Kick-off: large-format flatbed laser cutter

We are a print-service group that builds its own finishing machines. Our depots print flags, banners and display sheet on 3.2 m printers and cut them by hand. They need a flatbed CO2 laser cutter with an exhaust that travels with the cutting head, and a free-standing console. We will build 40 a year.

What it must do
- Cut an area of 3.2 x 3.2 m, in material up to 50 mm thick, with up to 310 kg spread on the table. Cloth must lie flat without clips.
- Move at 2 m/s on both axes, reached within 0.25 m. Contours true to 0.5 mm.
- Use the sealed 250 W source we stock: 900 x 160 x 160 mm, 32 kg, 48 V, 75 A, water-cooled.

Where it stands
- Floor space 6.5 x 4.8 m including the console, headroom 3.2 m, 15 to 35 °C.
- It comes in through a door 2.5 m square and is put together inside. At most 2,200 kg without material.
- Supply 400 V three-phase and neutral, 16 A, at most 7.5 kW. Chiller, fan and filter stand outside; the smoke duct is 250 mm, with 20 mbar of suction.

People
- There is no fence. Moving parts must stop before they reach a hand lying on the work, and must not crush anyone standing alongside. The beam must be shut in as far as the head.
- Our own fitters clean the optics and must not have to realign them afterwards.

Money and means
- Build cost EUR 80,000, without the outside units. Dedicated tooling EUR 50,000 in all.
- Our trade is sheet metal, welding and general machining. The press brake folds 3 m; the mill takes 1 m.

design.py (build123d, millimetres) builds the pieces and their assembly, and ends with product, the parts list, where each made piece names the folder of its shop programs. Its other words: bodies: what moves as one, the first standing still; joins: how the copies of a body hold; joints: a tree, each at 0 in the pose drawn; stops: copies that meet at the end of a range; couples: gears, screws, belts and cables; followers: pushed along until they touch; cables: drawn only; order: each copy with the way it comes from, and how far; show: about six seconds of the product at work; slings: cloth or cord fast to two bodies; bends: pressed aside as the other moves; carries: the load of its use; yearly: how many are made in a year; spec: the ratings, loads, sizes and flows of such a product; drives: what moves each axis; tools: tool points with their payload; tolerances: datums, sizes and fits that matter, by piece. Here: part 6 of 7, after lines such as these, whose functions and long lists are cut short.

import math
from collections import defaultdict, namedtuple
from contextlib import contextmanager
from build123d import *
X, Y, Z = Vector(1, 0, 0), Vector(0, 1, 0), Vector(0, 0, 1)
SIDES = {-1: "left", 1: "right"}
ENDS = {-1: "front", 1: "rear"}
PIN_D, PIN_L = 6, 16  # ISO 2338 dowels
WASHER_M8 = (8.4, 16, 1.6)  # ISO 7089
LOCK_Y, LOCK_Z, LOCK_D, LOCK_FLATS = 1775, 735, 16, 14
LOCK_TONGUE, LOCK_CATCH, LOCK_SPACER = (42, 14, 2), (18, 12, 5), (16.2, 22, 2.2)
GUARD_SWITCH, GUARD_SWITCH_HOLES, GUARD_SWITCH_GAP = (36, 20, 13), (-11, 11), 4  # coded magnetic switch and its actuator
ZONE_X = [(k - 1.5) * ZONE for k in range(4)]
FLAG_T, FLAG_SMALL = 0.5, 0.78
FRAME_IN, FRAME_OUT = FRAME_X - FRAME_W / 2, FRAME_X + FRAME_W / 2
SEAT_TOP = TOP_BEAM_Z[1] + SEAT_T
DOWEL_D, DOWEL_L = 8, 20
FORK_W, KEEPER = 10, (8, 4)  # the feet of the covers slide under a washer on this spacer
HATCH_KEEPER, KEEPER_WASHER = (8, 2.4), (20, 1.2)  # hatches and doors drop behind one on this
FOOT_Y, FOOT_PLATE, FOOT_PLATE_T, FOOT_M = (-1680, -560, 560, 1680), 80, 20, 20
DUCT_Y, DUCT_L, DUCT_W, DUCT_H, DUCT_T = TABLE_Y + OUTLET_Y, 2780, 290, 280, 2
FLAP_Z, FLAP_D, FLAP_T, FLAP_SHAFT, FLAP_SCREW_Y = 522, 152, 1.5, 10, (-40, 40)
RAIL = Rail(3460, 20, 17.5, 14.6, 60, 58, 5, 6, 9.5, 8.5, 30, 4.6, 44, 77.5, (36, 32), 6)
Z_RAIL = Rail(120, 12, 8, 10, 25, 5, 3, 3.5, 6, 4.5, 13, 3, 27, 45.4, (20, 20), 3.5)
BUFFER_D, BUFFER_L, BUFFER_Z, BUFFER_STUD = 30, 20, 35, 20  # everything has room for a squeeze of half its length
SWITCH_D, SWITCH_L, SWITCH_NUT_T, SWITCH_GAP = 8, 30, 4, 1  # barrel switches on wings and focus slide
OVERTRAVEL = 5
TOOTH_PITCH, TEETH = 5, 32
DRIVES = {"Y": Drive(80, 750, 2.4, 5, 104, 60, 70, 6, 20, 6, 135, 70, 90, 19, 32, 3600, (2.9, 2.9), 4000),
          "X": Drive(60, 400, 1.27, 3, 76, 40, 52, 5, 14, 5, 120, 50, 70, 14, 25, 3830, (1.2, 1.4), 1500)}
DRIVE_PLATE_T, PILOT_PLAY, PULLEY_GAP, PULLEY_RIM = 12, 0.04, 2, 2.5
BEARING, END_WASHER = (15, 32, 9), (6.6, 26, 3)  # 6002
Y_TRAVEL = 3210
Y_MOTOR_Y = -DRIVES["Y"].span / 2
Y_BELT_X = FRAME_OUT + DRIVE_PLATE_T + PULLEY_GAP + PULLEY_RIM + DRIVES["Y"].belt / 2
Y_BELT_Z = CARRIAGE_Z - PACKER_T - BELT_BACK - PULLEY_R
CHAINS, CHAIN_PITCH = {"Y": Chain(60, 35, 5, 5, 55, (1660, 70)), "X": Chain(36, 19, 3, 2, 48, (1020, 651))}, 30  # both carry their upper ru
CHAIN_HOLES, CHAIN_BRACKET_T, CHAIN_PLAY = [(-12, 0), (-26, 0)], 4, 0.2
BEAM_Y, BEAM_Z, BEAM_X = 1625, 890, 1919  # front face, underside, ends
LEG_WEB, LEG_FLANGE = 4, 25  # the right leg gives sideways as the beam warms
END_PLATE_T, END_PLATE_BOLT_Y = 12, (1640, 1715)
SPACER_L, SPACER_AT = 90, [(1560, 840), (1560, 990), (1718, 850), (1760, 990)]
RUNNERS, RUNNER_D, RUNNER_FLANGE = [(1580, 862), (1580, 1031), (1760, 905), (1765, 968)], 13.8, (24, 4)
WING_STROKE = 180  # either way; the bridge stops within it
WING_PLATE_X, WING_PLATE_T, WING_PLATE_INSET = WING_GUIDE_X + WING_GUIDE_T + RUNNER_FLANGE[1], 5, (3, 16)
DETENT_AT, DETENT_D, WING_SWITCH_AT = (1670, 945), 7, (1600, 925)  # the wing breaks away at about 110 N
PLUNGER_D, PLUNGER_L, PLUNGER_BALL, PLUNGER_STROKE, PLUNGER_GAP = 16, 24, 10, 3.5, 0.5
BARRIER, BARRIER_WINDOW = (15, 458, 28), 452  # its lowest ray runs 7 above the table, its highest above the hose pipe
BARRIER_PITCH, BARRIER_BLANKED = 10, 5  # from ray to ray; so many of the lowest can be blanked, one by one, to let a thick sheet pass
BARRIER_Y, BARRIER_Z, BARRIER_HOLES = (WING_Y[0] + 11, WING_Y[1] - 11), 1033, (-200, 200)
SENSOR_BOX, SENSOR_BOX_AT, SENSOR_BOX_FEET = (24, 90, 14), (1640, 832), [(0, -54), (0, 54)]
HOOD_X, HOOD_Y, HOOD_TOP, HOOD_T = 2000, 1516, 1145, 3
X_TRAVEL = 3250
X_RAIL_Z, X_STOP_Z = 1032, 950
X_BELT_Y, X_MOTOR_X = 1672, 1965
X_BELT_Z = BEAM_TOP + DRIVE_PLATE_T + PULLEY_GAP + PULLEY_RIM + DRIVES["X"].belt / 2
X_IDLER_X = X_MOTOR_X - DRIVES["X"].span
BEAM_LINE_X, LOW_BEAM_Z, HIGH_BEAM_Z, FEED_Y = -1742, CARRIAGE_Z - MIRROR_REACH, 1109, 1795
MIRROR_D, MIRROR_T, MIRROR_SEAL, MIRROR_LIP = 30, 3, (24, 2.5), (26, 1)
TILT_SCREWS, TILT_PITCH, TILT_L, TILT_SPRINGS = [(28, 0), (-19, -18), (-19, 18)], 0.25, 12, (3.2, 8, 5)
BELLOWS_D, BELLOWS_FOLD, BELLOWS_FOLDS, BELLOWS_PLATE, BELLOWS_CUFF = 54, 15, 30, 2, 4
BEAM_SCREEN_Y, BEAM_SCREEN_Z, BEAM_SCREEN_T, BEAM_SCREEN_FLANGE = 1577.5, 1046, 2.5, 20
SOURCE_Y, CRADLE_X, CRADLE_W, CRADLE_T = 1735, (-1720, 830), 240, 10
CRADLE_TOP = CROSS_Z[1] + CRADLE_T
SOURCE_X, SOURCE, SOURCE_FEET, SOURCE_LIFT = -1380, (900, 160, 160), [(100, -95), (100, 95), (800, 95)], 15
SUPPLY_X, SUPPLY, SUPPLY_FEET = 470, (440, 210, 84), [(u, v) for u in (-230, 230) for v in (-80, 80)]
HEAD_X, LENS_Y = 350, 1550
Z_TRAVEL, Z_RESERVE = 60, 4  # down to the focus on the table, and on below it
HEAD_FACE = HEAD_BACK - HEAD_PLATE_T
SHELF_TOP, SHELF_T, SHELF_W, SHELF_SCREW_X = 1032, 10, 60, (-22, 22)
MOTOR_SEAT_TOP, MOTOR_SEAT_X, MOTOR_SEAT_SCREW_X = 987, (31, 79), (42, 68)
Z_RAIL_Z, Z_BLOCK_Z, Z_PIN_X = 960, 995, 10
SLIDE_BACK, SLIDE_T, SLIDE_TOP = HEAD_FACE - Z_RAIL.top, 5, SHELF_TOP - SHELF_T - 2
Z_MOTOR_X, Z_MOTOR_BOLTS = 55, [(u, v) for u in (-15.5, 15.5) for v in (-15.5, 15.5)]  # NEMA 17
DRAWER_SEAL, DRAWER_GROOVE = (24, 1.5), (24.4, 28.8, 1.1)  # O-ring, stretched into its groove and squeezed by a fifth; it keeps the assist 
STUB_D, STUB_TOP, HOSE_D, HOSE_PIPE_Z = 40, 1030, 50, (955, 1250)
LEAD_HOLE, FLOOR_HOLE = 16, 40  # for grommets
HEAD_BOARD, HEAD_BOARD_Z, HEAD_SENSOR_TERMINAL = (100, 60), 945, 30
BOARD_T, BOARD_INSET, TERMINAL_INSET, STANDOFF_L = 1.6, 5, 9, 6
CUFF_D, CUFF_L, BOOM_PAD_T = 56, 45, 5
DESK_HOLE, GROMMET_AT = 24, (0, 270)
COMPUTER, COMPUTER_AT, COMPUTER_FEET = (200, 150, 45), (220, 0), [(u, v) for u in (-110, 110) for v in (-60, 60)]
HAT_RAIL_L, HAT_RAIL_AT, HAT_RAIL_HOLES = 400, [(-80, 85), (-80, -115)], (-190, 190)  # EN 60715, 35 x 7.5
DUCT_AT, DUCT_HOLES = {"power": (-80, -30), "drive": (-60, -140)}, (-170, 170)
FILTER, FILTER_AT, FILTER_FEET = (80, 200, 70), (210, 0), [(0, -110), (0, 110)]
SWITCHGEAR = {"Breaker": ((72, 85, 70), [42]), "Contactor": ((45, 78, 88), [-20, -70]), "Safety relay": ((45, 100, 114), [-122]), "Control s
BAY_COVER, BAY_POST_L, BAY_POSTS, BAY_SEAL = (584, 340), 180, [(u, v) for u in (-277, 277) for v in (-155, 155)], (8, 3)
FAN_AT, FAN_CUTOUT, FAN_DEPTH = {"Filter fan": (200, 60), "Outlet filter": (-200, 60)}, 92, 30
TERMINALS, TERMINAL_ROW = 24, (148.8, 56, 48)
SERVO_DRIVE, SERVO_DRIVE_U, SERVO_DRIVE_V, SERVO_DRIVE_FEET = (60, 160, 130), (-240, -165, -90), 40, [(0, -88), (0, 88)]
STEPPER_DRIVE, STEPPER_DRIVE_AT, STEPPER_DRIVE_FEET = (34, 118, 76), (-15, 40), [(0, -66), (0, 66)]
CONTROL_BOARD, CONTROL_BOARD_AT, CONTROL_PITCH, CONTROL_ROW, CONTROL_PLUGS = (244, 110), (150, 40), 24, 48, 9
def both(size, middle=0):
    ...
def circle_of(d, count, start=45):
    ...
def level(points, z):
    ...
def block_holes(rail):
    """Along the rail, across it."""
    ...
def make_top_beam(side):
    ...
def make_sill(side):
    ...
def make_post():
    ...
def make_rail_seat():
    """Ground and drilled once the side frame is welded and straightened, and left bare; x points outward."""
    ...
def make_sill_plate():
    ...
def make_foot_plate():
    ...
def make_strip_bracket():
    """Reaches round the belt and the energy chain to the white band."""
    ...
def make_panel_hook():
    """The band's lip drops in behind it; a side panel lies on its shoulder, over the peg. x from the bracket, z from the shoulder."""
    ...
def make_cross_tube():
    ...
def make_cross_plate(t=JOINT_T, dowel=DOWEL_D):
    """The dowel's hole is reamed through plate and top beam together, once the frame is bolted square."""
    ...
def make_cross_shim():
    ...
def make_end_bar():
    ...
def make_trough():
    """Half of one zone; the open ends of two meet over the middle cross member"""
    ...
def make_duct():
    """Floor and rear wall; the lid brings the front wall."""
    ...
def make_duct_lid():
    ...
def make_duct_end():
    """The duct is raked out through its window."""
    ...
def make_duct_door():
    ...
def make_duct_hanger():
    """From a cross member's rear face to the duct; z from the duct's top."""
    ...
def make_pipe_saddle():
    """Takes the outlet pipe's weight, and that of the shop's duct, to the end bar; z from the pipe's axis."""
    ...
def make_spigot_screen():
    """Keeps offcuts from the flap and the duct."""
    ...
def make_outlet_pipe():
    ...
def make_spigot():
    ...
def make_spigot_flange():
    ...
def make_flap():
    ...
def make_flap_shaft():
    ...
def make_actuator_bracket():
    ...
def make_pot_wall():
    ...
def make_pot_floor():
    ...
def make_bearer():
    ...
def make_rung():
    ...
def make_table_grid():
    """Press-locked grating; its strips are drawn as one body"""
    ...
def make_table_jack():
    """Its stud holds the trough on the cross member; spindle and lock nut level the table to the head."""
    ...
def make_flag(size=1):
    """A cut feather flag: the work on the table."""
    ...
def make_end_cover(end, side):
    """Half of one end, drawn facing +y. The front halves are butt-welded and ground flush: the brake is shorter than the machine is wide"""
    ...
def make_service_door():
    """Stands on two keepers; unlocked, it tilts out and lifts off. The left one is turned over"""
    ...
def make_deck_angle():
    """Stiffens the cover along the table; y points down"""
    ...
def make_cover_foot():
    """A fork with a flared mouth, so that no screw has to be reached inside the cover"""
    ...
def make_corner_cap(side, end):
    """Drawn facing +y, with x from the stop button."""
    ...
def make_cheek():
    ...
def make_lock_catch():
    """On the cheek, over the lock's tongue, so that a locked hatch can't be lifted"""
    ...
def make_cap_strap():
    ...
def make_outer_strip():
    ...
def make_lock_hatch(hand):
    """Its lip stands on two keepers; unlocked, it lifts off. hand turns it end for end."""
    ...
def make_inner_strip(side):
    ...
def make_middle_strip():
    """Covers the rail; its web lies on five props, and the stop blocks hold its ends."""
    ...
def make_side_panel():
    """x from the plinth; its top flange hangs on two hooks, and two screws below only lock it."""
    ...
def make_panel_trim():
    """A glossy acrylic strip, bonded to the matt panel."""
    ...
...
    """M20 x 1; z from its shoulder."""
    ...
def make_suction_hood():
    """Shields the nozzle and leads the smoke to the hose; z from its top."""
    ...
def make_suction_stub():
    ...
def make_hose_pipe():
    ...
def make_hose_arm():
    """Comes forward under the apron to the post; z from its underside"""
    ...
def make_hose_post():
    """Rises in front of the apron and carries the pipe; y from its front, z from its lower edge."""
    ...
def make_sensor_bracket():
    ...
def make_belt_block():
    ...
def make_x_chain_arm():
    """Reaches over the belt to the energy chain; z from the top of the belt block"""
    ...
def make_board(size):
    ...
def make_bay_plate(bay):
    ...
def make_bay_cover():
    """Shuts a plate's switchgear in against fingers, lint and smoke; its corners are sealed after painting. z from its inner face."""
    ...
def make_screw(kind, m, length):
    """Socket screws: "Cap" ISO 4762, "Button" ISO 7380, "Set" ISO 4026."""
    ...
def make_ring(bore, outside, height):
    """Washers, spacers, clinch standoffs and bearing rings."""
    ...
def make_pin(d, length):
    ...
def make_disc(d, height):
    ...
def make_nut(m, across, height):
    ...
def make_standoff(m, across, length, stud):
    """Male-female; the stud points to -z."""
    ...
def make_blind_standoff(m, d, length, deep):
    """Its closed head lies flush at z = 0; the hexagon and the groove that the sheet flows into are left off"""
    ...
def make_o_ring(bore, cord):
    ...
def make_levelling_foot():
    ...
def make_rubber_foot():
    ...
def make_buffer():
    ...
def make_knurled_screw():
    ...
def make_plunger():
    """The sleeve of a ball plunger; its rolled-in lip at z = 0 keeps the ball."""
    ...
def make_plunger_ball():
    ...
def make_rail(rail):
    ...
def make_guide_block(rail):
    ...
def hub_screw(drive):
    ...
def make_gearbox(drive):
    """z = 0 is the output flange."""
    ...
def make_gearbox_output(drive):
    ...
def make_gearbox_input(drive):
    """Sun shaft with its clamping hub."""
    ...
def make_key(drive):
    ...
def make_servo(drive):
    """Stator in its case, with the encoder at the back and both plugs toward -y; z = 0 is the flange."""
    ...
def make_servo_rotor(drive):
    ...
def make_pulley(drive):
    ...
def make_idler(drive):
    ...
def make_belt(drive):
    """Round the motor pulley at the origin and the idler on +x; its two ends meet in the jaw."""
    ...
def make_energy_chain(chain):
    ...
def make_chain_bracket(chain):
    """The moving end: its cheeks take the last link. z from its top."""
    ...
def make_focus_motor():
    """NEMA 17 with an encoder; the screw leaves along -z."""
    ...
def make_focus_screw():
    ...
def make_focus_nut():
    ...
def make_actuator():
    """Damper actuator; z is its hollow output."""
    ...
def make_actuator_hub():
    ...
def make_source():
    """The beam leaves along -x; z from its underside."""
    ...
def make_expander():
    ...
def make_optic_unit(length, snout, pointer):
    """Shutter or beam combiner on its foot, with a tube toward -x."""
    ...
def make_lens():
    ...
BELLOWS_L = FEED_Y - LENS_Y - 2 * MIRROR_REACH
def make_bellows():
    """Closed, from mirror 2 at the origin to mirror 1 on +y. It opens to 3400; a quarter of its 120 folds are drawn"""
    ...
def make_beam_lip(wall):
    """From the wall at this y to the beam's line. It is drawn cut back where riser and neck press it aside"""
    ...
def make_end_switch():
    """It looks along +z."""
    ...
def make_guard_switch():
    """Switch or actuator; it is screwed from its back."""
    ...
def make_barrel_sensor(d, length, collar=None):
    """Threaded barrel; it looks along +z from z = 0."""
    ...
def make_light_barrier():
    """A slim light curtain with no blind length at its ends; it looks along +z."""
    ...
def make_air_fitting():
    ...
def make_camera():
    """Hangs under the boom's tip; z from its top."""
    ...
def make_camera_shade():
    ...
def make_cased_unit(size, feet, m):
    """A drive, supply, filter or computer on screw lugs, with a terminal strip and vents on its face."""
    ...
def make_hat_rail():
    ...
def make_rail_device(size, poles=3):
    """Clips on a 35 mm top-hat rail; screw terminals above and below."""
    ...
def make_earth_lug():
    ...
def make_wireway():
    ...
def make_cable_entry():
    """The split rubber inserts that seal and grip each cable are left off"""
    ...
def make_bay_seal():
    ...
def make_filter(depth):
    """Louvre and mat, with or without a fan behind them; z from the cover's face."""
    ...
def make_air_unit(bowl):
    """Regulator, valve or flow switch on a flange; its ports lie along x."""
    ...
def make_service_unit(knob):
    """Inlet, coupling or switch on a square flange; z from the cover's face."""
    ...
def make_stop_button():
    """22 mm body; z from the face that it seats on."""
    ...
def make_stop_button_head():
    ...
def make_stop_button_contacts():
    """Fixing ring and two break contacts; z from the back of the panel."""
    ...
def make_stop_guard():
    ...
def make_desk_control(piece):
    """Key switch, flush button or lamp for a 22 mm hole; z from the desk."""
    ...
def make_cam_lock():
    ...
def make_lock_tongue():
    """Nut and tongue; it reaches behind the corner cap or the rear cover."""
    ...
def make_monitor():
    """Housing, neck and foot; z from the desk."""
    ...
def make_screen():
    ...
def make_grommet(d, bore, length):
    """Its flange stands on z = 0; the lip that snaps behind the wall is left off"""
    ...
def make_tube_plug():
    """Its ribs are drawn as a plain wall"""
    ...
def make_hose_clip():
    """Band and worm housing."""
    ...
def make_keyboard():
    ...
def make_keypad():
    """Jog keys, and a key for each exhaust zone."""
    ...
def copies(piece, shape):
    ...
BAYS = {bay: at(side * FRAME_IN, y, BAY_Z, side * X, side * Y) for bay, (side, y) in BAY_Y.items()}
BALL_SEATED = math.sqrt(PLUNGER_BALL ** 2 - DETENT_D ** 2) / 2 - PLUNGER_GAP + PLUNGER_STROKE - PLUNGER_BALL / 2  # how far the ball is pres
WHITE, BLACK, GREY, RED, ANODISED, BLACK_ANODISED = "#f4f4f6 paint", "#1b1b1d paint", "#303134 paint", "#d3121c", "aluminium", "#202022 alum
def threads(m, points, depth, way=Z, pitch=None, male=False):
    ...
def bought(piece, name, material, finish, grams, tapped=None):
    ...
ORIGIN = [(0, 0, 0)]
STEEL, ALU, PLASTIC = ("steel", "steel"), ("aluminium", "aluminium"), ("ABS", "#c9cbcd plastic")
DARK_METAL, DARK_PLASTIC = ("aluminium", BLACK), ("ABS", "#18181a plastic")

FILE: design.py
bought("Pulley washer", "shaft end washer 26 x 6.6 x 3", *STEEL, 12)
bought("Idler washer", "shaft end washer 20 x 8.4 x 2", *STEEL, 4)

bought("Sensor nut", "lock nut M18 x 1", "brass", "nickel", 6, threads(18, ORIGIN, 4, Z, 1))
bought("Buffer", f"rubber buffer {BUFFER_D} x {BUFFER_L}, M8 x {BUFFER_STUD}", "rubber", "black rubber", 35, threads(8, ORIGIN, BUFFER_STUD, -Z, male=True))
bought("End switch", "inductive proximity switch, block form, 24 V PNP, 8 mm on all metals", *DARK_PLASTIC, 35)
bought("Barrel switch", "inductive safety switch M8 x 30, 24 V, two outputs, off within 20 ms, 2 mm on all metals", "stainless steel", "stainless steel", 11, threads(SWITCH_D, ORIGIN, SWITCH_L, -Z, 1, True))
bought("Switch nut", "lock nut M8 x 1", "brass", "nickel", 3, threads(SWITCH_D, ORIGIN, SWITCH_NUT_T, Z, 1))
for piece, name in (("Guard switch", "coded magnetic safety switch 24 V, two channels"), ("Guard magnet", "coded magnet for a safety switch")):
    bought(piece, name, "PBT-GF30", "red plastic", 16, threads(4, [(u, 0, 0) for u in GUARD_SWITCH_HOLES], 8))
PLUNGER = "ball plunger M16 x 24, slot, steel, 50 to 110 N"
bought("Ball plunger", PLUNGER, "mild steel", "blackened steel", 28.75, threads(PLUNGER_D, [(0, 0, -PLUNGER_L)], PLUNGER_L, Z, 2, True))
bought("Plunger ball", PLUNGER, "hardened steel", "hardened steel", 4.087)
bought("Knurled screw", "knurled thumb screw M3 x 25, with collar, head 12 x 7.5", *STEEL, 4.7, threads(3, ORIGIN, 25, -Z, male=True))
bought("Tilt screw", f"fine adjusting screw M3 x {TILT_PITCH} x {TILT_L}, socket head", "stainless steel", "stainless steel", 1.1, threads(3, ORIGIN, TILT_L, -Z, TILT_PITCH, True))
bought("Disc springs", "stack of 12 disc springs 8 x 3.2 x 0.3, 6.6 free, 85 N at 5", "spring steel", "blackened steel", 1.2)
bought("Rail", "profile rail and carriage 20, standard", *STEEL, 7650)
bought("Guide block", "profile rail and carriage 20, standard", *STEEL, 300, threads(5, level(block_holes(RAIL), RAIL.top), RAIL.deep, -Z))
bought("Focus rail", "profile rail and carriage 12, miniature, long", *STEEL, 78)
bought("Focus guide block", "profile rail and carriage 12, miniature, long", *STEEL, 54, threads(3, level(block_holes(Z_RAIL), Z_RAIL.top), Z_RAIL.deep, -Z))
for axis, drive in DRIVES.items():
    gearbox, servo = f"planetary gearbox {drive.size}, {drive.ratio}:1, taper roller bearings for {drive.radial} N radial", f"AC servo motor {drive.size}, 230 V {drive.watts} W {drive.torque} N m 3000 rpm (5000 at most), 17 bit encoder"
    flanges = threads(drive.bolt, level(circle_of(drive.circle, 4), 0), 12, -Z) + threads(drive.bolt, level(circle_of(drive.motor_circle, 4), -drive.box_l), 14)
    bought(f"{axis} gearbox", gearbox, *ALU, 560 * drive.kg[0], flanges)
    bought(f"{axis} gearbox output", gearbox, *STEEL, 310 * drive.kg[0], threads(6, [(0, 0, DRIVE_PLATE_T + PULLEY_GAP + pulley_width(drive) - 0.5)], 16, -Z))
    bought(f"{axis} gearbox input", gearbox, *STEEL, 130 * drive.kg[0], threads(5, [Vector(hub_screw(drive)) - 6.75 * Y], 12, -Y))
    bought(f"{axis} servo", servo, *DARK_METAL, 750 * drive.kg[1])
    bought(f"{axis} servo rotor", servo, *STEEL, 250 * drive.kg[1])
    bought(f"{axis} key", f"parallel key DIN 6885 A {drive.key} x {drive.key} x {drive.belt - 4}", *STEEL, round(drive.key ** 2 * (drive.belt - 5) * 0.00785, 1))
    bought(f"{axis} pulley", f"timing pulley HTD 5M, {TEETH} teeth, {drive.belt} wide, bore {drive.shaft} with keyway", *ALU, 5 * drive.belt)
    bought(f"{axis} idler", f"toothed idler HTD 5M, {TEETH} teeth, {drive.belt} wide, for two 6002 bearings", *ALU, 4 * drive.belt)
    bought(f"{axis} bearing spacer", f"spacer sleeve 20 x 15.2 x {pulley_width(drive) - 2 * BEARING[2]:g}", *STEEL, 16)
    bought(f"{axis} belt", f"timing belt HTD 5M, steel cord, {drive.belt} wide, {2 * drive.span + TEETH * TOOTH_PITCH} long", "rubber", "black rubber", 36 * drive.belt)
    chain = CHAINS[axis]
    bought(f"{axis} energy chain", f"energy chain {chain.width} x {chain.height}, radius {chain.radius}, with separators", "PA6", DARK_PLASTIC[1], round(0.8 * chain.width * chain.height, -1))
    bought(f"{axis} chain bracket", f"end bracket for an energy chain {chain.width} x {chain.height}", "steel", "zinc steel", 2 * chain.width, threads(4, level(CHAIN_HOLES, 0), CHAIN_BRACKET_T, -Z))
FOCUS_UNIT = "lead screw stepper 17 x 40 with encoder, Tr8 x 2, 24 V 1.5 A"
bought("Focus motor", FOCUS_UNIT, *DARK_METAL, 270, threads(3, level(Z_MOTOR_BOLTS, 0), 4.5))
bought("Focus screw", FOCUS_UNIT, *STEEL, 95)
bought("Focus nut", FOCUS_UNIT, "brass", "brass", 12)
bought("Flap actuator", "damper actuator 24 V 2.5 W, 2 N m, 3 s, spring return", "ABS", "#e8731a plastic", 190)
bought("Flap actuator hub", "damper actuator 24 V 2.5 W, 2 N m, 3 s, spring return", *STEEL, 40, threads(4, [(0, FLAP_SHAFT / 2, 54)], 5, Y))
bought("Laser source", "sealed RF CO2 laser 250 W, 48 V 75 A, water-cooled", *ALU, 32000, threads(30, [(0, FEED_Y - SOURCE_Y, LOW_BEAM_Z - CRADLE_TOP - SOURCE_LIFT)], 12, X, 1))
bought("Beam expander", "beam expander 2x, zinc selenide, M30 x 1", *DARK_METAL, 220, threads(30, ORIGIN, 10, -Z, 1, True))
bought("Shutter", "laser safety shutter 24 V 6 W, spring-closed, two position contacts", *DARK_METAL, 900)
bought("Beam combiner", "beam combiner with 655 nm pointer, 5 V 1 mW", *DARK_METAL, 700)
bought("Source supply", "power supply 3 x 400 V to 48 V 100 A", "steel", "zinc steel", 9000)
bought("Mirror", f"silicon mirror {MIRROR_D} x {MIRROR_T}, gold-coated", "glass", "gold", 5)
bought("Bellows", f"beam bellows {BELLOWS_D}, flame-resistant, {BELLOWS_L} closed, 3400 open, with end plates", "fabric", "#1c1c1e fabric", 350)
for piece in ("Front lip", "Rear lip"):
    bought(piece, "silicone sealing lip, flame-resistant, self-adhesive", "silicone", "black rubber", 200)
bought("Lens", "zinc selenide lens 28, focal length 63.5", "glass", "#e0a030 glass", 11)
bought("Air fitting", "push-in fitting M5, 6 mm tube", "brass", "nickel", 6, threads(5, ORIGIN, 4, -Z, male=True))
bought("Height sensor", "ultrasonic sensor M18 x 60, 24 V, 0 to 10 V", "brass", "nickel", 50, threads(18, ORIGIN, 33, -Z, 1, True))
bought("Light barrier", f"safety light curtain 24 V, type 4, 14 mm resolution, {BARRIER_WINDOW} high, rays {BARRIER_PITCH} apart, switchable blanking of the lowest {BARRIER_BLANKED}, 10 ms, two outputs", *DARK_PLASTIC, 265, threads(4, [(0, y, 0) for y in BARRIER_HOLES], 9))
bought("Sensor box", "passive sensor distributor 24 V, eight M8 sockets", *DARK_PLASTIC, 70)
bought("Camera", "table camera with lamp, 12 MP, power over Ethernet", "aluminium", WHITE, 500)
bought("Camera lamp", "table camera with lamp, 12 MP, power over Ethernet", *DARK_PLASTIC, 80)
bought("Mains filter", "mains filter 3 x 400 V and neutral, 16 A", "steel", "zinc steel", 1500)
bought("Top-hat rail", "top-hat rail EN 60715, 35 x 7.5 x 400", "steel", "zinc steel", 130)
bought("Earth lug", "ring terminal M5 for 4 mm2", "copper", "tin", 2)
bought("Cable entry", "split cable entry frame with sealing inserts, IP54", "PA6", DARK_PLASTIC[1], 40)
bought("Bay seal", f"foam sealing tape {BAY_SEAL[0]} x {BAY_SEAL[1]}, self-adhesive", "foam", "black rubber", 8)
bought("Filter fan", "filter fan 24 V 4 W, 25 m3/h, IP54, for a cut-out of 92", *PLASTIC, 200)
bought("Outlet filter", "outlet filter IP54, for a cut-out of 92", *PLASTIC, 60)
bought("Wireway", "slotted wiring duct 40 x 60 x 400", "PVC", "grey plastic", 160)
bought("Breaker", "circuit breaker, 3 poles and neutral, C16", *PLASTIC, 460)
bought("Contactor", "contactor 3-pole 18 A, coil 24 V, mirror contact", *PLASTIC, 480)
bought("Safety relay", "safety controller 24 V, ten two-channel inputs, instant and delayed safe outputs 2 A, safe link to the light curtains, 8 ms", "ABS", "yellow plastic", 350)
bought("Control supply", "rail power supply 230 V to 24 V 10 A", *ALU, 900)
bought("Terminal row", f"{TERMINALS} rail terminals 4 mm2, 4 of them earthed to the rail", "PA6", "grey plastic", 260)
bought("Servo drive", "AC servo drive 230 V, 5 A rated, 15 A peak, safe stop 1, safe torque off", *DARK_PLASTIC, 1300)
bought("Stepper drive", "closed-loop stepper drive 24 V 3 A, alarm output", *DARK_PLASTIC, 250)
bought("Filter regulator", "filter regulator G1/4 with gauge, 0 to 8 bar", *ALU, 400)
bought("Air valve", "solenoid valve G1/4, 24 V 3 W", *ALU, 250)
bought("Flow switch", "coolant flow switch G1/4, 24 V", "brass", "brass", 350)
bought("Mains inlet", "CEE inlet 5-pole 400 V 16 A", "PA6", "red plastic", 170)
bought("Main switch", "main switch 4-pole 25 A, lockable", "PA6", "red plastic", 160)
bought("Water coupling", "twin coolant coupling for 12 mm hose", "PA6", "blue plastic", 150)
bought("Air coupling", "bulkhead air coupling, 8 mm tube", "PA6", "grey plastic", 120)
STOP_UNIT = "emergency stop 22 mm, 2 NC"
bought("Stop button", STOP_UNIT, "ABS", "yellow plastic", 15, threads(22, ORIGIN, 14, -Z, 1, True))
bought("Stop button head", STOP_UNIT, "ABS", "red plastic", 15)
bought("Stop button contacts", STOP_UNIT, *DARK_PLASTIC, 40, threads(22, ORIGIN, 14, -Z, 1))
for piece, name, finish in (("Key switch", "key switch 22 mm, off, on and set with spring return, 3 NO, key free when off", "chrome"), ("Reset button", "push button 22 mm, 1 NO", "blue plastic"), ("Emission lamp", "signal lamp 22 mm, 24 V 0.5 W", "orange plastic")):
    bought(piece, name, "ABS", finish, 20, threads(22, ORIGIN, 14, -Z, 1, True))
bought("Contact block", "fixing ring with contacts or lamp holder, for 22 mm controls", *DARK_PLASTIC, 40, threads(22, ORIGIN, 14, -Z, 1))
bought("Stop guard", "guard collar for a 22 mm emergency stop", "ABS", "#f0c419 plastic", 35)
bought("Cam lock", "cam lock 16", "zinc", "chrome", 25, threads(LOCK_D, ORIGIN, 12, -Z, 1, True))
bought("Cam lock tongue", "cam lock 16", "steel", "zinc steel", 15, threads(LOCK_D, ORIGIN, 6, -Z, 1))
bought("Computer", "fanless industrial computer 24 V 40 W", *DARK_METAL, 1500)
bought("Monitor", "monitor 24 inch, 24 V 25 W", "ABS", "#d4d6d9 plastic", 5200)
bought("Monitor screen", "monitor 24 inch, 24 V 25 W", "glass", "#26282b plastic", 600)
bought("Desk grommet", "rubber grommet 24, bore 18", "rubber", "black rubber", 3)
bought("Lead grommet", "rubber grommet 16, bore 12", "rubber", "black rubber", 1.5)
bought("Floor grommet", "rubber grommet 40, bore 34", "rubber", "black rubber", 8)
bought("Tube plug", "plug for tube 100 x 80 x 5", "LDPE", "#f4f4f6 plastic", 50)
bought("Hose cuff", "screw-on cuff for a 50 mm hose", "PP", DARK_PLASTIC[1], 20)
bought("Hose clip", "worm-drive hose clip 40 to 60", "stainless steel", "stainless steel", 20)
bought("Keyboard", "USB keyboard", *PLASTIC, 600)
bought("Keypad", "membrane keypad, 16 keys", "PET", "#9a9da1 plastic", 40)


if __name__ == "__main__":
    assembly = Compound(children=[
        *copies("Sill left", make_sill(-1)),  # Sill left
        *copies("Post", make_post()),  # Post
        *copies("Top beam left", make_top_beam(-1)),  # Top beam left
        *copies("Rail seat", make_rail_seat()),  # Rail seat
        *copies("Sill plate", make_sill_plate()),  # Sill plate
        *copies("Strip bracket", make_strip_bracket()),  # Strip bracket
        *copies("Panel hook", make_panel_hook()),  # Panel hook
        *copies("Foot plate", make_foot_plate()),  # Foot plate
        *copies("Foot nut", make_nut(FOOT_M, 30, 18)),  # Foot nut
        *copies("Levelling foot", make_levelling_foot()),  # Levelling foot
        *copies("Sill right", make_sill(1)),  # Sill right
        *copies("Top beam right", make_top_beam(1)),  # Top beam right
        *copies("Earth lug", make_earth_lug()),  # Earth lug
        *copies("End bar", make_end_bar()),  # End bar
        *copies("Keeper spacer", make_ring(5.3, *KEEPER)),  # Keeper spacer
        *copies("Keeper washer", make_ring(5.3, *KEEPER_WASHER)),  # Keeper washer
        *copies("Power plate", make_bay_plate("power")),  # Power plate
        *copies("Bay seal", make_bay_seal()),  # Bay seal
        *copies("Wireway", make_wireway()),  # Wireway
        *copies("Cable entry", make_cable_entry()),  # Cable entry
        *copies("Mains filter", make_cased_unit(FILTER, FILTER_FEET, 5)),  # Mains filter
        *copies("Top-hat rail", make_hat_rail()),  # Top-hat rail
        *copies("Breaker", make_rail_device(SWITCHGEAR["Breaker"][0], 4)),  # Breaker
        *copies("Contactor", make_rail_device(SWITCHGEAR["Contactor"][0])),  # Contactor
        *copies("Safety relay", make_rail_device(SWITCHGEAR["Safety relay"][0], 6)),  # Safety relay
        *copies("Control supply", make_rail_device(SWITCHGEAR["Control supply"][0])),  # Control supply
        *copies("Terminal row", make_rail_device(TERMINAL_ROW, TERMINALS)),  # Terminal row
        *copies("Drive plate", make_bay_plate("drive")),  # Drive plate
        *copies("Servo drive", make_cased_unit(SERVO_DRIVE, SERVO_DRIVE_FEET, 5)),  # Servo drive
        *copies("Stepper drive", make_cased_unit(STEPPER_DRIVE, STEPPER_DRIVE_FEET, 5)),  # Stepper drive
        *copies("Board standoff", make_standoff(3, 5.5, STANDOFF_L, 6)),  # Board standoff
        *copies("Control board", make_board(CONTROL_BOARD)),  # Control board
        *copies("Air plate", make_bay_plate("air")),  # Air plate
        *copies("Filter regulator", make_air_unit(True)),  # Filter regulator
        *copies("Air valve", make_air_unit(False)),  # Air valve
        *copies("Flow switch", make_air_unit(False)),  # Flow switch
        *copies("Cross tube", make_cross_tube()),  # Cross tube
        *copies("Cross plate", make_cross_plate()),  # Cross plate
        *copies("Cross shim", make_cross_shim()),  # Cross shim
        *copies("Frame dowel", make_pin(DOWEL_D, DOWEL_L)),  # Frame dowel
        *copies("Duct", make_duct()),  # Duct
        *copies("Duct lid", make_duct_lid()),  # Duct lid
        *copies("Duct end", make_duct_end()),  # Duct end
        *copies("Duct door", make_duct_door()),  # Duct door
        *copies("Outlet pipe", make_outlet_pipe()),  # Outlet pipe
        *copies("Pipe saddle", make_pipe_saddle()),  # Pipe saddle
        *copies("Duct hanger", make_duct_hanger()),  # Duct hanger
        *copies("Boom vent", make_boom_vent()),  # Boom vent
        *copies("Hose clip", make_hose_clip()),  # Hose clip
        *copies("Spigot", make_spigot()),  # Spigot
        *copies("Spigot flange", make_spigot_flange()),  # Spigot flange
        *copies("Actuator bracket", make_actuator_bracket()),  # Actuator bracket
        *copies("Flap actuator", make_actuator()),  # Flap actuator
        *copies("Flap actuator hub", make_actuator_hub()),  # Flap actuator hub
        *copies("Flap shaft", make_flap_shaft()),  # Flap shaft
        *copies("Flap", make_flap()),  # Flap
        *copies("Washer M8", make_ring(*WASHER_M8)),  # Washer M8
        *copies("Cradle", make_cradle()),  # Cradle
        *copies("Feed bracket", make_feed_bracket()),  # Feed bracket
        *copies("Mirror block", make_mirror_block()),  # Mirror block
        *copies("Disc springs", make_ring(*TILT_SPRINGS)),  # Disc springs
        *copies("Mirror cap", make_mirror_cap()),  # Mirror cap
        *copies("Tilt screw", make_screw("Cap", 3, TILT_L)),  # Tilt screw
        *copies("Mirror", make_disc(MIRROR_D, MIRROR_T)),  # Mirror
        *copies("Mirror O-ring", make_o_ring(*MIRROR_SEAL)),  # Mirror O-ring
        *copies("Mirror holder", make_mirror_holder()),  # Mirror holder
        *copies("Beam combiner", make_optic_unit(50, 73, True)),  # Beam combiner
        *copies("Shutter", make_optic_unit(60, 49, False)),  # Shutter
        *copies("Source spacer", make_ring(8.4, 20, SOURCE_LIFT)),  # Source spacer
        *copies("Laser source", make_source()),  # Laser source
        *copies("Beam expander", make_expander()),  # Beam expander
        *copies("Source supply", make_cased_unit(SUPPLY, SUPPLY_FEET, 5)),  # Source supply
        *copies("Beam channel", make_beam_channel()),  # Beam channel
        *copies("Pot wall", make_pot_wall()),  # Pot wall
        *copies("Pot floor", make_pot_floor()),  # Pot floor
        *copies("Trough", make_trough()),  # Trough
        *copies("Table jack", make_table_jack()),  # Table jack
        *copies("Spigot screen", make_spigot_screen()),  # Spigot screen
        *copies("Nut M4", make_nut(4, 7, 3.2)),  # Nut M4
        *copies("Gutter", make_gutter()),  # Gutter
        *copies("Y energy chain", make_energy_chain(CHAINS["Y"])),  # Y energy chain
        *copies("Dowel", make_pin(PIN_D, PIN_L)),  # Dowel
        *copies("Rail", make_rail(RAIL)),  # Rail
        *copies("Guide block", make_guide_block(RAIL)),  # Guide block
        *copies("Y stop block", make_stop_block("Y")),  # Y stop block
        *copies("Buffer", make_buffer()),  # Buffer
        *copies("End switch", make_end_switch()),  # End switch
        *copies("Nut M6", make_nut(6, 10, 5.2)),  # Nut M6
        *copies("Y motor plate left", make_y_motor_plate(-1)),  # Y motor plate left
        *copies("Y gearbox", make_gearbox(DRIVES["Y"])),  # Y gearbox
        *copies("Y gearbox output", make_gearbox_output(DRIVES["Y"])),  # Y gearbox output
        *copies("Y gearbox input", make_gearbox_input(DRIVES["Y"])),  # Y gearbox input
        *copies("Y servo", make_servo(DRIVES["Y"])),  # Y servo
        *copies("Y servo rotor", make_servo_rotor(DRIVES["Y"])),  # Y servo rotor
        *copies("Y key", make_key(DRIVES["Y"])),  # Y key
        *copies("Y pulley", make_pulley(DRIVES["Y"])),  # Y pulley
        *copies("Pulley washer", make_ring(*END_WASHER)),  # Pulley washer
        *copies("Nip guard", make_nip_guard()),  # Nip guard
        *copies("Y idler plate", make_idler_plate("Y")),  # Y idler plate
        *copies("Y idler stud", make_idler_stud("Y")),  # Y idler stud
        *copies("Y idler", make_idler(DRIVES["Y"])),  # Y idler
        *copies("Bearing outer ring", make_ring(21, *BEARING[1:])),  # Bearing outer ring
        *copies("Bearing inner ring", make_ring(BEARING[0], 20.4, BEARING[2])),  # Bearing inner ring
        *copies("Y bearing spacer", make_ring(15.2, 20, pulley_width(DRIVES["Y"]) - 2 * BEARING[2])),  # Y bearing spacer
        *copies("Idler washer", make_ring(8.4, 20, 2)),  # Idler washer
        *copies("Jack block", make_jack_block()),  # Jack block
        *copies("Nut M8", make_nut(8, 13, 6.8)),  # Nut M8
        *copies("Y belt", make_belt(DRIVES["Y"])),  # Y belt
        *copies("Carriage plate left", make_carriage_plate(-1)),  # Carriage plate left
        *copies("Leg", make_leg()),  # Leg
        *copies("Riser flange", make_riser_flange()),  # Riser flange
        *copies("Riser tube", make_riser_tube()),  # Riser tube
        *copies("Bellows", make_bellows()),  # Bellows
        *copies("Middle strip", make_middle_strip()),  # Middle strip
        *copies("Saddle", make_saddle()),  # Saddle
        *copies("Inner strip left", make_inner_strip(-1)),  # Inner strip left
        *copies("Y motor plate right", make_y_motor_plate(1)),  # Y motor plate right
        *copies("Carriage plate right", make_carriage_plate(1)),  # Carriage plate right
        *copies("Spring leg", make_leg(LEG_WEB)),  # Spring leg
        *copies("Inner strip right", make_inner_strip(1)),  # Inner strip right
        *copies("Bridge beam", make_bridge_beam()),  # Bridge beam
        *copies("X stop block", make_stop_block("X")),  # X stop block
        *copies("End plate", make_end_plate()),  # End plate
        *copies("Belt plate", make_belt_plate()),  # Belt plate
        *copies("Belt packer", make_belt_packer()),  # Belt packer
        *copies("Y belt jaw", make_belt_jaw("Y")),  # Y belt jaw
        *copies("Cable clamp", make_cable_clamp()),  # Cable clamp
        *copies("Clamp spacer", make_ring(4.3, 7, END_PLATE_T)),  # Clamp spacer
        *copies("Y chain arm", make_y_chain_arm()),  # Y chain arm
        *copies("Y chain bracket", make_chain_bracket(CHAINS["Y"])),  # Y chain bracket
        *copies("Outer strip", make_outer_strip()),  # Outer strip
        *copies("Guard switch", make_guard_switch()),  # Guard switch
        *copies("Hatch spacer", make_ring(5.3, *HATCH_KEEPER)),  # Hatch spacer
        *copies("Lock hatch A", make_lock_hatch(1)),  # Lock hatch A
        *copies("Guard magnet", make_guard_switch()),  # Guard magnet
        *copies("Cam lock", make_cam_lock()),  # Cam lock
        *copies("Cam lock tongue", make_lock_tongue()),  # Cam lock tongue
        *copies("Lock hatch B", make_lock_hatch(-1)),  # Lock hatch B
        *copies("Wing spacer", make_standoff(6, 13, SPACER_L, 10)),  # Wing spacer
        *copies("Wing guide", make_wing_guide()),  # Wing guide
        *copies("Sensor box", make_cased_unit(SENSOR_BOX, SENSOR_BOX_FEET, 4)),  # Sensor box
        *copies("Ball plunger", make_plunger()),  # Ball plunger
        *copies("Plunger ball", make_plunger_ball()),  # Plunger ball
        *copies("Barrel switch", make_barrel_sensor(SWITCH_D, SWITCH_L)),  # Barrel switch
        *copies("Switch nut", make_nut(SWITCH_D, 13, SWITCH_NUT_T)),  # Switch nut
        *copies("Wing runner", make_wing_runner()),  # Wing runner
        *copies("Wing plate", make_wing_plate()),  # Wing plate
        *copies("Detent strip", make_detent_strip()),  # Detent strip
        *copies("Light barrier", make_light_barrier()),  # Light barrier
        *copies("Wing", make_wing()),  # Wing
        *copies("Wing standoff", make_blind_standoff(5, 7.1, 20, 12)),  # Wing standoff
        *copies("Head plate", make_head_plate()),  # Head plate
        *copies("Lead grommet", make_grommet(LEAD_HOLE, 12, 8)),  # Lead grommet
        *copies("Head board", make_board(HEAD_BOARD)),  # Head board
        *copies("Nut M3", make_nut(3, 5.5, 2.4)),  # Nut M3
        *copies("Focus rail", make_rail(Z_RAIL)),  # Focus rail
        *copies("Shelf", make_shelf()),  # Shelf
        *copies("Motor seat", make_motor_seat()),  # Motor seat
        *copies("Belt block", make_belt_block()),  # Belt block
        *copies("Washer M5", make_ring(5.3, 10, 1)),  # Washer M5
        *copies("Neck tube", make_riser_tube("Neck tube")),  # Neck tube
        *copies("Beam sleeve", make_beam_sleeve()),  # Beam sleeve
        *copies("Focus motor", make_focus_motor()),  # Focus motor
        *copies("Focus screw", make_focus_screw()),  # Focus screw
        *copies("Focus slide", make_focus_slide()),  # Focus slide
        *copies("Lens holder", make_lens_holder()),  # Lens holder
        *copies("Nut block", make_nut_block()),  # Nut block
        *copies("Focus guide block", make_guide_block(Z_RAIL)),  # Focus guide block
        *copies("Lens neck", make_lens_neck()),  # Lens neck
        *copies("Focus nut", make_focus_nut()),  # Focus nut
        *copies("Lens drawer", make_lens_drawer()),  # Lens drawer
        *copies("Lens", make_lens()),  # Lens
        *copies("Drawer O-ring", make_o_ring(*DRAWER_SEAL)),  # Drawer O-ring
        *copies("Knurled screw", make_knurled_screw()),  # Knurled screw
        *copies("Air fitting", make_air_fitting()),  # Air fitting
        *copies("Nozzle", make_nozzle()),  # Nozzle
        *copies("Suction hood", make_suction_hood()),  # Suction hood
        *copies("Suction stub", make_suction_stub()),  # Suction stub
        *copies("Stop pin", make_pin(4, 18)),  # Stop pin
        *copies("Sensor bracket", make_sensor_bracket()),  # Sensor bracket
        *copies("Height sensor", make_barrel_sensor(18, 60, 33)),  # Height sensor
        *copies("Sensor nut", make_nut(18, 24, 4)),  # Sensor nut
        *copies("Hose arm", make_hose_arm()),  # Hose arm
        *copies("Hose post", make_hose_post()),  # Hose post
        *copies("Hose pipe", make_hose_pipe()),  # Hose pipe
        *copies("X motor plate", make_x_motor_plate()),  # X motor plate
        *copies("X gearbox", make_gearbox(DRIVES["X"])),  # X gearbox
        *copies("X gearbox output", make_gearbox_output(DRIVES["X"])),  # X gearbox output
        *copies("X gearbox input", make_gearbox_input(DRIVES["X"])),  # X gearbox input
        *copies("X servo", make_servo(DRIVES["X"])),  # X servo
        *copies("X servo rotor", make_servo_rotor(DRIVES["X"])),  # X servo rotor
        *copies("X key", make_key(DRIVES["X"])),  # X key
        *copies("X pulley", make_pulley(DRIVES["X"])),  # X pulley
        *copies("X idler plate", make_idler_plate("X")),  # X idler plate
        *copies("X idler stud", make_idler_stud("X")),  # X idler stud
        *copies("X idler", make_idler(DRIVES["X"])),  # X idler
        *copies("X bearing spacer", make_ring(15.2, 20, pulley_width(DRIVES["X"]) - 2 * BEARING[2])),  # X bearing spacer
        *copies("X belt", make_belt(DRIVES["X"])),  # X belt
        *copies("X energy chain", make_energy_chain(CHAINS["X"])),  # X energy chain
        *copies("X belt jaw", make_belt_jaw("X")),  # X belt jaw
        *copies("X chain arm", make_x_chain_arm()),  # X chain arm
        *copies("X chain bracket", make_chain_bracket(CHAINS["X"])),  # X chain bracket
        *copies("Hood stay", make_hood_stay()),  # Hood stay
        *copies("Beam gusset", make_beam_gusset()),  # Beam gusset
        *copies("Beam tab", make_beam_tab()),  # Beam tab
        *copies("Hood", make_hood()),  # Hood
        *copies("Beam screen", make_beam_screen()),  # Beam screen
        *copies("Hood end", make_hood_end()),  # Hood end
        *copies("Apron", make_apron()),  # Apron
        *copies("Front lip", make_beam_lip(HOOD_Y)),  # Front lip
        *copies("Rear lip", make_beam_lip(BEAM_SCREEN_Y)),  # Rear lip
        *copies("Hood hatch", make_hood(hatch=True)),  # Hood hatch
        *copies("Boom base", make_boom_base()),  # Boom base
        *copies("Boom arm", make_boom_arm()),  # Boom arm
        *copies("Boom flange", make_boom_flange()),  # Boom flange
        *copies("Boom post", make_boom_post()),  # Boom post
        *copies("Boom arm end", make_boom_arm_end()),  # Boom arm end
        *copies("Boom side", make_boom_side()),  # Boom side
        *copies("Outer strap", make_boom_strap(0, False)),  # Outer strap
        *copies("Outer tip strap", make_boom_strap(0, True)),  # Outer tip strap
        *copies("Inner strap", make_boom_strap(1, False)),  # Inner strap
        *copies("Inner tip strap", make_boom_strap(1, True)),  # Inner tip strap
        *copies("Boom pad", make_boom_pad()),  # Boom pad
        *copies("Boom nose", make_boom_nose()),  # Boom nose
        *copies("Tube plug", make_tube_plug()),  # Tube plug
        *copies("Hose collar", make_hose_collar()),  # Hose collar
        *copies("Hose cuff", make_ring(HOSE_D, CUFF_D, CUFF_L)),  # Hose cuff
        *copies("Camera", make_camera()),  # Camera
        *copies("Camera lamp", make_camera_shade()),  # Camera lamp
        *copies("Bay post", make_standoff(5, 8, BAY_POST_L, 8)),  # Bay post
        *copies("Bay cover", make_bay_cover()),  # Bay cover
        *copies("Filter fan", make_filter(FAN_DEPTH)),  # Filter fan
        *copies("Outlet filter", make_filter(6)),  # Outlet filter
        *copies("Plinth left front", make_side_plinth(-1, "front")),  # Plinth left front
        *copies("Plinth left middle", make_side_plinth(-1, "middle")),  # Plinth left middle
        *copies("Plinth left rear", make_side_plinth(-1, "rear")),  # Plinth left rear
        *copies("Plinth right front", make_side_plinth(1, "front")),  # Plinth right front
        *copies("Plinth right rear", make_side_plinth(1, "rear")),  # Plinth right rear
        *copies("End plinth", make_end_plinth()),  # End plinth
        *copies("Front cover", make_end_cover(-1, -1)),  # Front cover
        *copies("Deck angle", make_deck_angle()),  # Deck angle
        *copies("Cover foot", make_cover_foot()),  # Cover foot
        *copies("Front cover right", make_end_cover(-1, 1)),  # Front cover right
        *copies("Rear cover left", make_end_cover(1, -1)),  # Rear cover left
        *copies("Water coupling", make_service_unit(False)),  # Water coupling
        *copies("Air coupling", make_service_unit(False)),  # Air coupling
        *copies("Nut M5", make_nut(5, 8, 4.7)),  # Nut M5
        *copies("Service door", make_service_door()),  # Service door
        *copies("Lock spacer", make_ring(*LOCK_SPACER)),  # Lock spacer
        *copies("Rear cover", make_end_cover(1, 1)),  # Rear cover
        *copies("Mains inlet", make_service_unit(False)),  # Mains inlet
        *copies("Main switch", make_service_unit(True)),  # Main switch
        *copies("Corner cap front left", make_corner_cap(-1, -1)),  # Corner cap front left
        *copies("Cheek", make_cheek()),  # Cheek
        *copies("Lock catch", make_lock_catch()),  # Lock catch
        *copies("Cap strap", make_cap_strap()),  # Cap strap
        *copies("Stop guard", make_stop_guard()),  # Stop guard
        *copies("Stop button", make_stop_button()),  # Stop button
        *copies("Stop button head", make_stop_button_head()),  # Stop button head
        *copies("Stop button contacts", make_stop_button_contacts()),  # Stop button contacts
        *copies("Corner cap rear left", make_corner_cap(-1, 1)),  # Corner cap rear left
        *copies("Side panel", make_side_panel()),  # Side panel
        *copies("Panel trim", make_panel_trim()),  # Panel trim
        *copies("Corner cap front right", make_corner_cap(1, -1)),  # Corner cap front right
        *copies("Corner cap rear right", make_corner_cap(1, 1)),  # Corner cap rear right
        *copies("Rung", make_rung()),  # Rung
        *copies("Bearer", make_bearer()),  # Bearer
        *copies("Table grid", make_table_grid()),  # Table grid
        *copies("Flag", make_flag()),  # Flag
        *copies("Small flag", make_flag(FLAG_SMALL)),  # Small flag
        *copies("Console base", make_console_base()),  # Console base
        *copies("Rubber foot", make_rubber_foot()),  # Rubber foot
        *copies("Column", make_column()),  # Column
        *copies("Column foot", make_column_foot()),  # Column foot
        *copies("Column back", make_column_back()),  # Column back

        *copies("Desk floor", make_desk_floor()),  # Desk floor
        *copies("Floor grommet", make_grommet(FLOOR_HOLE, 34, 18)),  # Floor grommet
        *copies("Computer", make_cased_unit(COMPUTER, COMPUTER_FEET, 3)),  # Computer
        *copies("Desk rim", make_desk_rim()),  # Desk rim
        *copies("Desk tab", make_desk_tab()),  # Desk tab
        *copies("Desk top", make_desk_top()),  # Desk top
        *copies("Key switch", make_desk_control("Key switch")),  # Key switch
        *copies("Contact block", make_stop_button_contacts()),  # Contact block
        *copies("Reset button", make_desk_control("Reset button")),  # Reset button
        *copies("Emission lamp", make_desk_control("Emission lamp")),  # Emission lamp
        *copies("Desk grommet", make_grommet(DESK_HOLE, 18, 8)),  # Desk grommet
        *copies("Keypad", make_keypad()),  # Keypad
        *copies("Keyboard", make_keyboard()),  # Keyboard
        *copies("Monitor", make_monitor()),  # Monitor
        *copies("Monitor screen", make_screen()),  # Monitor screen
        *copies("Button screw M4x6", make_screw("Button", 4, 6)),  # Button screw M4x6
        *copies("Button screw M4x8", make_screw("Button", 4, 8)),  # Button screw M4x8
        *copies("Button screw M4x10", make_screw("Button", 4, 10)),  # Button screw M4x10
        *copies("Button screw M4x20", make_screw("Button", 4, 20)),  # Button screw M4x20
        *copies("Button screw M5x6", make_screw("Button", 5, 6)),  # Button screw M5x6
        *copies("Button screw M5x8", make_screw("Button", 5, 8)),  # Button screw M5x8
        *copies("Button screw M5x10", make_screw("Button", 5, 10)),  # Button screw M5x10
        *copies("Button screw M5x12", make_screw("Button", 5, 12)),  # Button screw M5x12
        *copies("Button screw M5x14", make_screw("Button", 5, 14)),  # Button screw M5x14
        *copies("Button screw M5x16", make_screw("Button", 5, 16)),  # Button screw M5x16
        *copies("Button screw M6x16", make_screw("Button", 6, 16)),  # Button screw M6x16
        *copies("Button screw M6x20", make_screw("Button", 6, 20)),  # Button screw M6x20
        *copies("Button screw M8x16", make_screw("Button", 8, 16)),  # Button screw M8x16
        *copies("Button screw M8x30", make_screw("Button", 8, 30)),  # Button screw M8x30
        *copies("Cap screw M3x5", make_screw("Cap", 3, 5)),  # Cap screw M3x5
        *copies("Cap screw M3x6", make_screw("Cap", 3, 6)),  # Cap screw M3x6
        *copies("Cap screw M3x8", make_screw("Cap", 3, 8)),  # Cap screw M3x8
        *copies("Cap screw M3x10", make_screw("Cap", 3, 10)),  # Cap screw M3x10
        *copies("Cap screw M3x12", make_screw("Cap", 3, 12)),  # Cap screw M3x12
        *copies("Cap screw M3x14", make_screw("Cap", 3, 14)),  # Cap screw M3x14
        *copies("Cap screw M4x8", make_screw("Cap", 4, 8)),  # Cap screw M4x8
        *copies("Cap screw M4x10", make_screw("Cap", 4, 10)),  # Cap screw M4x10
        *copies("Cap screw M4x12", make_screw("Cap", 4, 12)),  # Cap screw M4x12
        *copies("Cap screw M4x16", make_screw("Cap", 4, 16)),  # Cap screw M4x16
        *copies("Cap screw M4x20", make_screw("Cap", 4, 20)),  # Cap screw M4x20
        *copies("Cap screw M4x25", make_screw("Cap", 4, 25)),  # Cap screw M4x25
        *copies("Cap screw M5x6", make_screw("Cap", 5, 6)),  # Cap screw M5x6
        *copies("Cap screw M5x8", make_screw("Cap", 5, 8)),  # Cap screw M5x8
        *copies("Cap screw M5x10", make_screw("Cap", 5, 10)),  # Cap screw M5x10
        *copies("Cap screw M5x12", make_screw("Cap", 5, 12)),  # Cap screw M5x12
        *copies("Cap screw M5x14", make_screw("Cap", 5, 14)),  # Cap screw M5x14
        *copies("Cap screw M5x16", make_screw("Cap", 5, 16)),  # Cap screw M5x16
        *copies("Cap screw M5x18", make_screw("Cap", 5, 18)),  # Cap screw M5x18
        *copies("Cap screw M5x20", make_screw("Cap", 5, 20)),  # Cap screw M5x20
        *copies("Cap screw M5x65", make_screw("Cap", 5, 65)),  # Cap screw M5x65
        *copies("Cap screw M6x12", make_screw("Cap", 6, 12)),  # Cap screw M6x12
        *copies("Cap screw M6x16", make_screw("Cap", 6, 16)),  # Cap screw M6x16
        *copies("Cap screw M6x18", make_screw("Cap", 6, 18)),  # Cap screw M6x18
        *copies("Cap screw M6x20", make_screw("Cap", 6, 20)),  # Cap screw M6x20
        *copies("Cap screw M6x25", make_screw("Cap", 6, 25)),  # Cap screw M6x25
        *copies("Cap screw M6x60", make_screw("Cap", 6, 60)),  # Cap screw M6x60
        *copies("Cap screw M6x70", make_screw("Cap", 6, 70)),  # Cap screw M6x70
        *copies("Cap screw M8x12", make_screw("Cap", 8, 12)),  # Cap screw M8x12
        *copies("Cap screw M8x16", make_screw("Cap", 8, 16)),  # Cap screw M8x16
        *copies("Cap screw M8x20", make_screw("Cap", 8, 20)),  # Cap screw M8x20
        *copies("Cap screw M8x25", make_screw("Cap", 8, 25)),  # Cap screw M8x25
        *copies("Cap screw M8x30", make_screw("Cap", 8, 30)),  # Cap screw M8x30
        *copies("Cap screw M8x35", make_screw("Cap", 8, 35)),  # Cap screw M8x35
        *copies("Cap screw M8x45", make_screw("Cap", 8, 45)),  # Cap screw M8x45
        *copies("Cap screw M8x50", make_screw("Cap", 8, 50)),  # Cap screw M8x50
        *copies("Cap screw M10x16", make_screw("Cap", 10, 16)),  # Cap screw M10x16
        *copies("Set screw M4x5", make_screw("Set", 4, 5)),  # Set screw M4x5
        *copies("Set screw M4x6", make_screw("Set", 4, 6)),  # Set screw M4x6
        *copies("Set screw M4x10", make_screw("Set", 4, 10)),  # Set screw M4x10
        *copies("Set screw M6x20", make_screw("Set", 6, 20)),  # Set screw M6x20
        *copies("Set screw M8x50", make_screw("Set", 8, 50)),  # Set screw M8x50
    ])


# ======== Joints, drives and cables

DEGREES_A_MM = 360 / (TEETH * TOOTH_PITCH)
Y_STOPS = (-Y_TRAVEL - OVERTRAVEL, OVERTRAVEL)
X_STOPS = both(X_TRAVEL + 2 * OVERTRAVEL, -HEAD_X)
Z_STOPS = (-Z_TRAVEL - Z_RESERVE, SHELF_TOP - SHELF_T - SLIDE_TOP)
JOINTS = [{"name": "Y", "type": "slide", "on": "frame", "moves": "bridge", "at": [0, BEAM_Y, SEAT_TOP], "axis": [0, 1, 0], "range": list(Y_STOPS)},
          {"name": "X", "type": "slide", "on": "bridge", "moves": "head", "at": [HEAD_X, BEAM_Y, X_RAIL_Z], "axis": [1, 0, 0], "range": list(X_STOPS)},
          {"name": "Z", "type": "slide", "on": "head", "moves": "focus", "at": [HEAD_X, LENS_Y + HEAD_FACE, Z_BLOCK_Z], "axis": [0, 0, 1], "range": list(Z_STOPS)}]
COUPLES, STOPS, FOLLOWERS = [], [], []
for k, (side, name) in enumerate(SIDES.items(), 1):
    detent, pair = [side * WING_PLATE_X, *DETENT_AT], [f"Plunger ball-{k}", f"Detent strip-{k}"]
    JOINTS += [{"name": f"{name} wing", "type": "slide", "on": "bridge", "moves": f"{name} wing", "at": detent, "axis": [0, 1, 0], "range": [-WING_STROKE, WING_STROKE], "holds_by": pair},
               {"name": f"{name} ball", "type": "slide", "on": "bridge", "moves": f"{name} ball", "at": detent, "axis": [-side, 0, 0], "range": [0, round(PLUNGER_STROKE - BALL_SEATED, 2)]}]
    FOLLOWERS.append({"joint": f"{name} ball", "between": pair, "toward": -1})
    STOPS += [{"joint": f"{name} wing", "at": end * WING_STROKE, "between": [f"Wing plate-{k}", f"Wing runner-{len(RUNNERS) * k}"]} for end in ENDS]


def hinge(name, on, point, axis, **more):
    JOINTS.append({"name": name, "type": "hinge", "on": on, "moves": name, "at": list(point), "axis": list(axis), **more})


def belt_drive(name, axis, k, on, motor, idler, shaft, sense):
    """The k-th drive of this axis; sense is the way its pulley turns as the slide goes forward."""
    for part, point in (("pulley", motor), ("rotor", motor), ("idler", idler)):
        hinge(f"{name} {part}", on, point, shaft)
    pulley, belt = f"{axis} pulley-{k}", f"{axis} belt-{k}"
    COUPLES.extend([{"follows": f"{name} pulley", "drive": axis, "ratio": sense * DEGREES_A_MM, "between": [pulley, f"{axis} belt jaw-{k}"], "belt": belt},
                    {"follows": f"{name} idler", "drive": f"{name} pulley", "between": [f"{axis} idler-{k}", pulley], "belt": belt},
                    {"follows": f"{name} rotor", "drive": f"{name} pulley", "ratio": DRIVES[axis].ratio, "between": [f"{axis} gearbox input-{k}", f"{axis} gearbox output-{k}"], "unit": True}])


for k, side in enumerate(SIDES, 1):
    belt_drive(f"Y {SIDES[side]}", "Y", k, "frame", (side * Y_BELT_X, Y_MOTOR_Y, Y_BELT_Z), (side * Y_BELT_X, -Y_MOTOR_Y, Y_BELT_Z), X, -1)
belt_drive("X", "X", 1, "bridge", (X_MOTOR_X, X_BELT_Y, X_BELT_Z), (X_IDLER_X, X_BELT_Y, X_BELT_Z), Z, 1)
hinge("focus screw", "head", (HEAD_X + Z_MOTOR_X, LENS_Y, MOTOR_SEAT_TOP), Z)
COUPLES.append({"follows": "focus screw", "drive": "Z", "ratio": -180, "between": ["Focus screw-1", "Focus nut-1"], "unit": True})
for zone, x in enumerate(ZONE_X, 1):
    hinge(f"flap {zone}", "frame", (x, DUCT_Y, FLAP_Z), Y, range=[0, 90])

CABLES = []
POWER, SIGNAL, SERVO, ENCODER, EARTH, AIR, WATER = "#1c1c1e rubber", "#77797c plastic", "#e8731a plastic", "#1f7a66 plastic", "#6fae2a plastic", "#3a7fd0 plastic", "#2a5f9e rubber"
NEUTRAL, SAFETY = "#6cb4ee plastic", "#e6c619 plastic"
LOOM_X, LOOM_PITCH, END_LANE, LANE_Z, SIDE_LANE = 1730, 9, 1780, 450, 1935  # the looms run inside the right side frame and across the ends
POWER_LANE, DRIVE_LANE, BOARD_LANE = 138, 163, 75  # above the mounting plates, under their covers
ENTRY_PLACES = {bay: iter(range(44)) for bay in DUCT_AT}
Y_CHAIN_LINES = {"X servo": 6.3, "X encoder": 5, "air": 6, "head board": 5, "focus": 6, "safety": 6, "X switches": 4, "earth": 4}  # side by side, 1 apart
CHAIN_FEED_Y, TURN_OUT_Z = -200, 856


def cable(d, finish, *route):
    """Corners of its way, which are rounded; a body's name applies to the points after it."""
    on, points = "frame", []
    for item in route:
        if isinstance(item, str):
            on = item
        elif not points or (Vector(item) - points[-1][1]).length > 1:
            points.append((on, Vector(item)))
    legs = [b - a for (_, a), (_, b) in zip(points, points[1:])]
    rooms = [leg.length * (0.9 if k in (0, len(legs) - 1) else 0.48) for k, leg in enumerate(legs)]
    through = [(*points[0], legs[0])]
    for k, (on, corner) in enumerate(points[1:-1]):
        before, after, reach = legs[k], legs[k + 1], min(4 * d, rooms[k], rooms[k + 1])
        through += [(on, corner - before.normalized() * reach, before), (on, corner + after.normalized() * reach, after)]
    through.append((*points[-1], legs[-1]))
    CABLES.append({"d": d, "finish": finish, "through": [[on, [round(c, 1) for c in point], [round(c, 3) for c in way.normalized()]] for on, point, way in through]})


def terminal(bay, u, v, w):
    return tuple((BAYS[bay] * Pos(u, v, w)).position)


def pole(piece, end, k=0, u=0):
    """The upper (1) or lower (-1) terminal of the k-th such device."""
    (_, length, height), spots = SWITCHGEAR[piece]
    return terminal("power", spots[k] + u, HAT_RAIL_AT[0][1] + end * (length / 2 - 8), 0.7 * height)


def safe(k):
    """The k-th terminal of the safety controller: six outputs along the top, six inputs along the bottom."""
    return pole("Safety relay", 1 if k < 6 else -1, u=7.5 * (k % 6 - 2.5))


def row(k, end):
    width, length, height = TERMINAL_ROW
    return terminal("power", HAT_RAIL_AT[1][0] + (k - (TERMINALS - 1) / 2) * width / TERMINALS, HAT_RAIL_AT[1][1] + end * (length / 2 - 8), 0.7 * height)


def servo_drive(k, v):
    return terminal("drive", SERVO_DRIVE_U[k], SERVO_DRIVE_V + v, SERVO_DRIVE[2] + 10)


def stepper_drive(v):
    return terminal("drive", STEPPER_DRIVE_AT[0], STEPPER_DRIVE_AT[1] + v, STEPPER_DRIVE[2] + 10)


def board(k):
    """The k-th plug of the control board, along the top and then along the bottom."""
    lower, place = divmod(k, CONTROL_PLUGS)
    return terminal("drive", CONTROL_BOARD_AT[0] + CONTROL_PITCH * (place - (CONTROL_PLUGS - 1) / 2), CONTROL_BOARD_AT[1] + CONTROL_ROW * (1 - 2 * lower), STANDOFF_L + BOARD_T + 9)


def lane(point, w):
    """From a terminal straight out, to this height above its plate."""
    return [point, (FRAME_IN + w, *point[1:])]


def link(d, finish, a, b, w=POWER_LANE):
    cable(d, finish, *lane(a, w), *lane(b, w)[::-1])
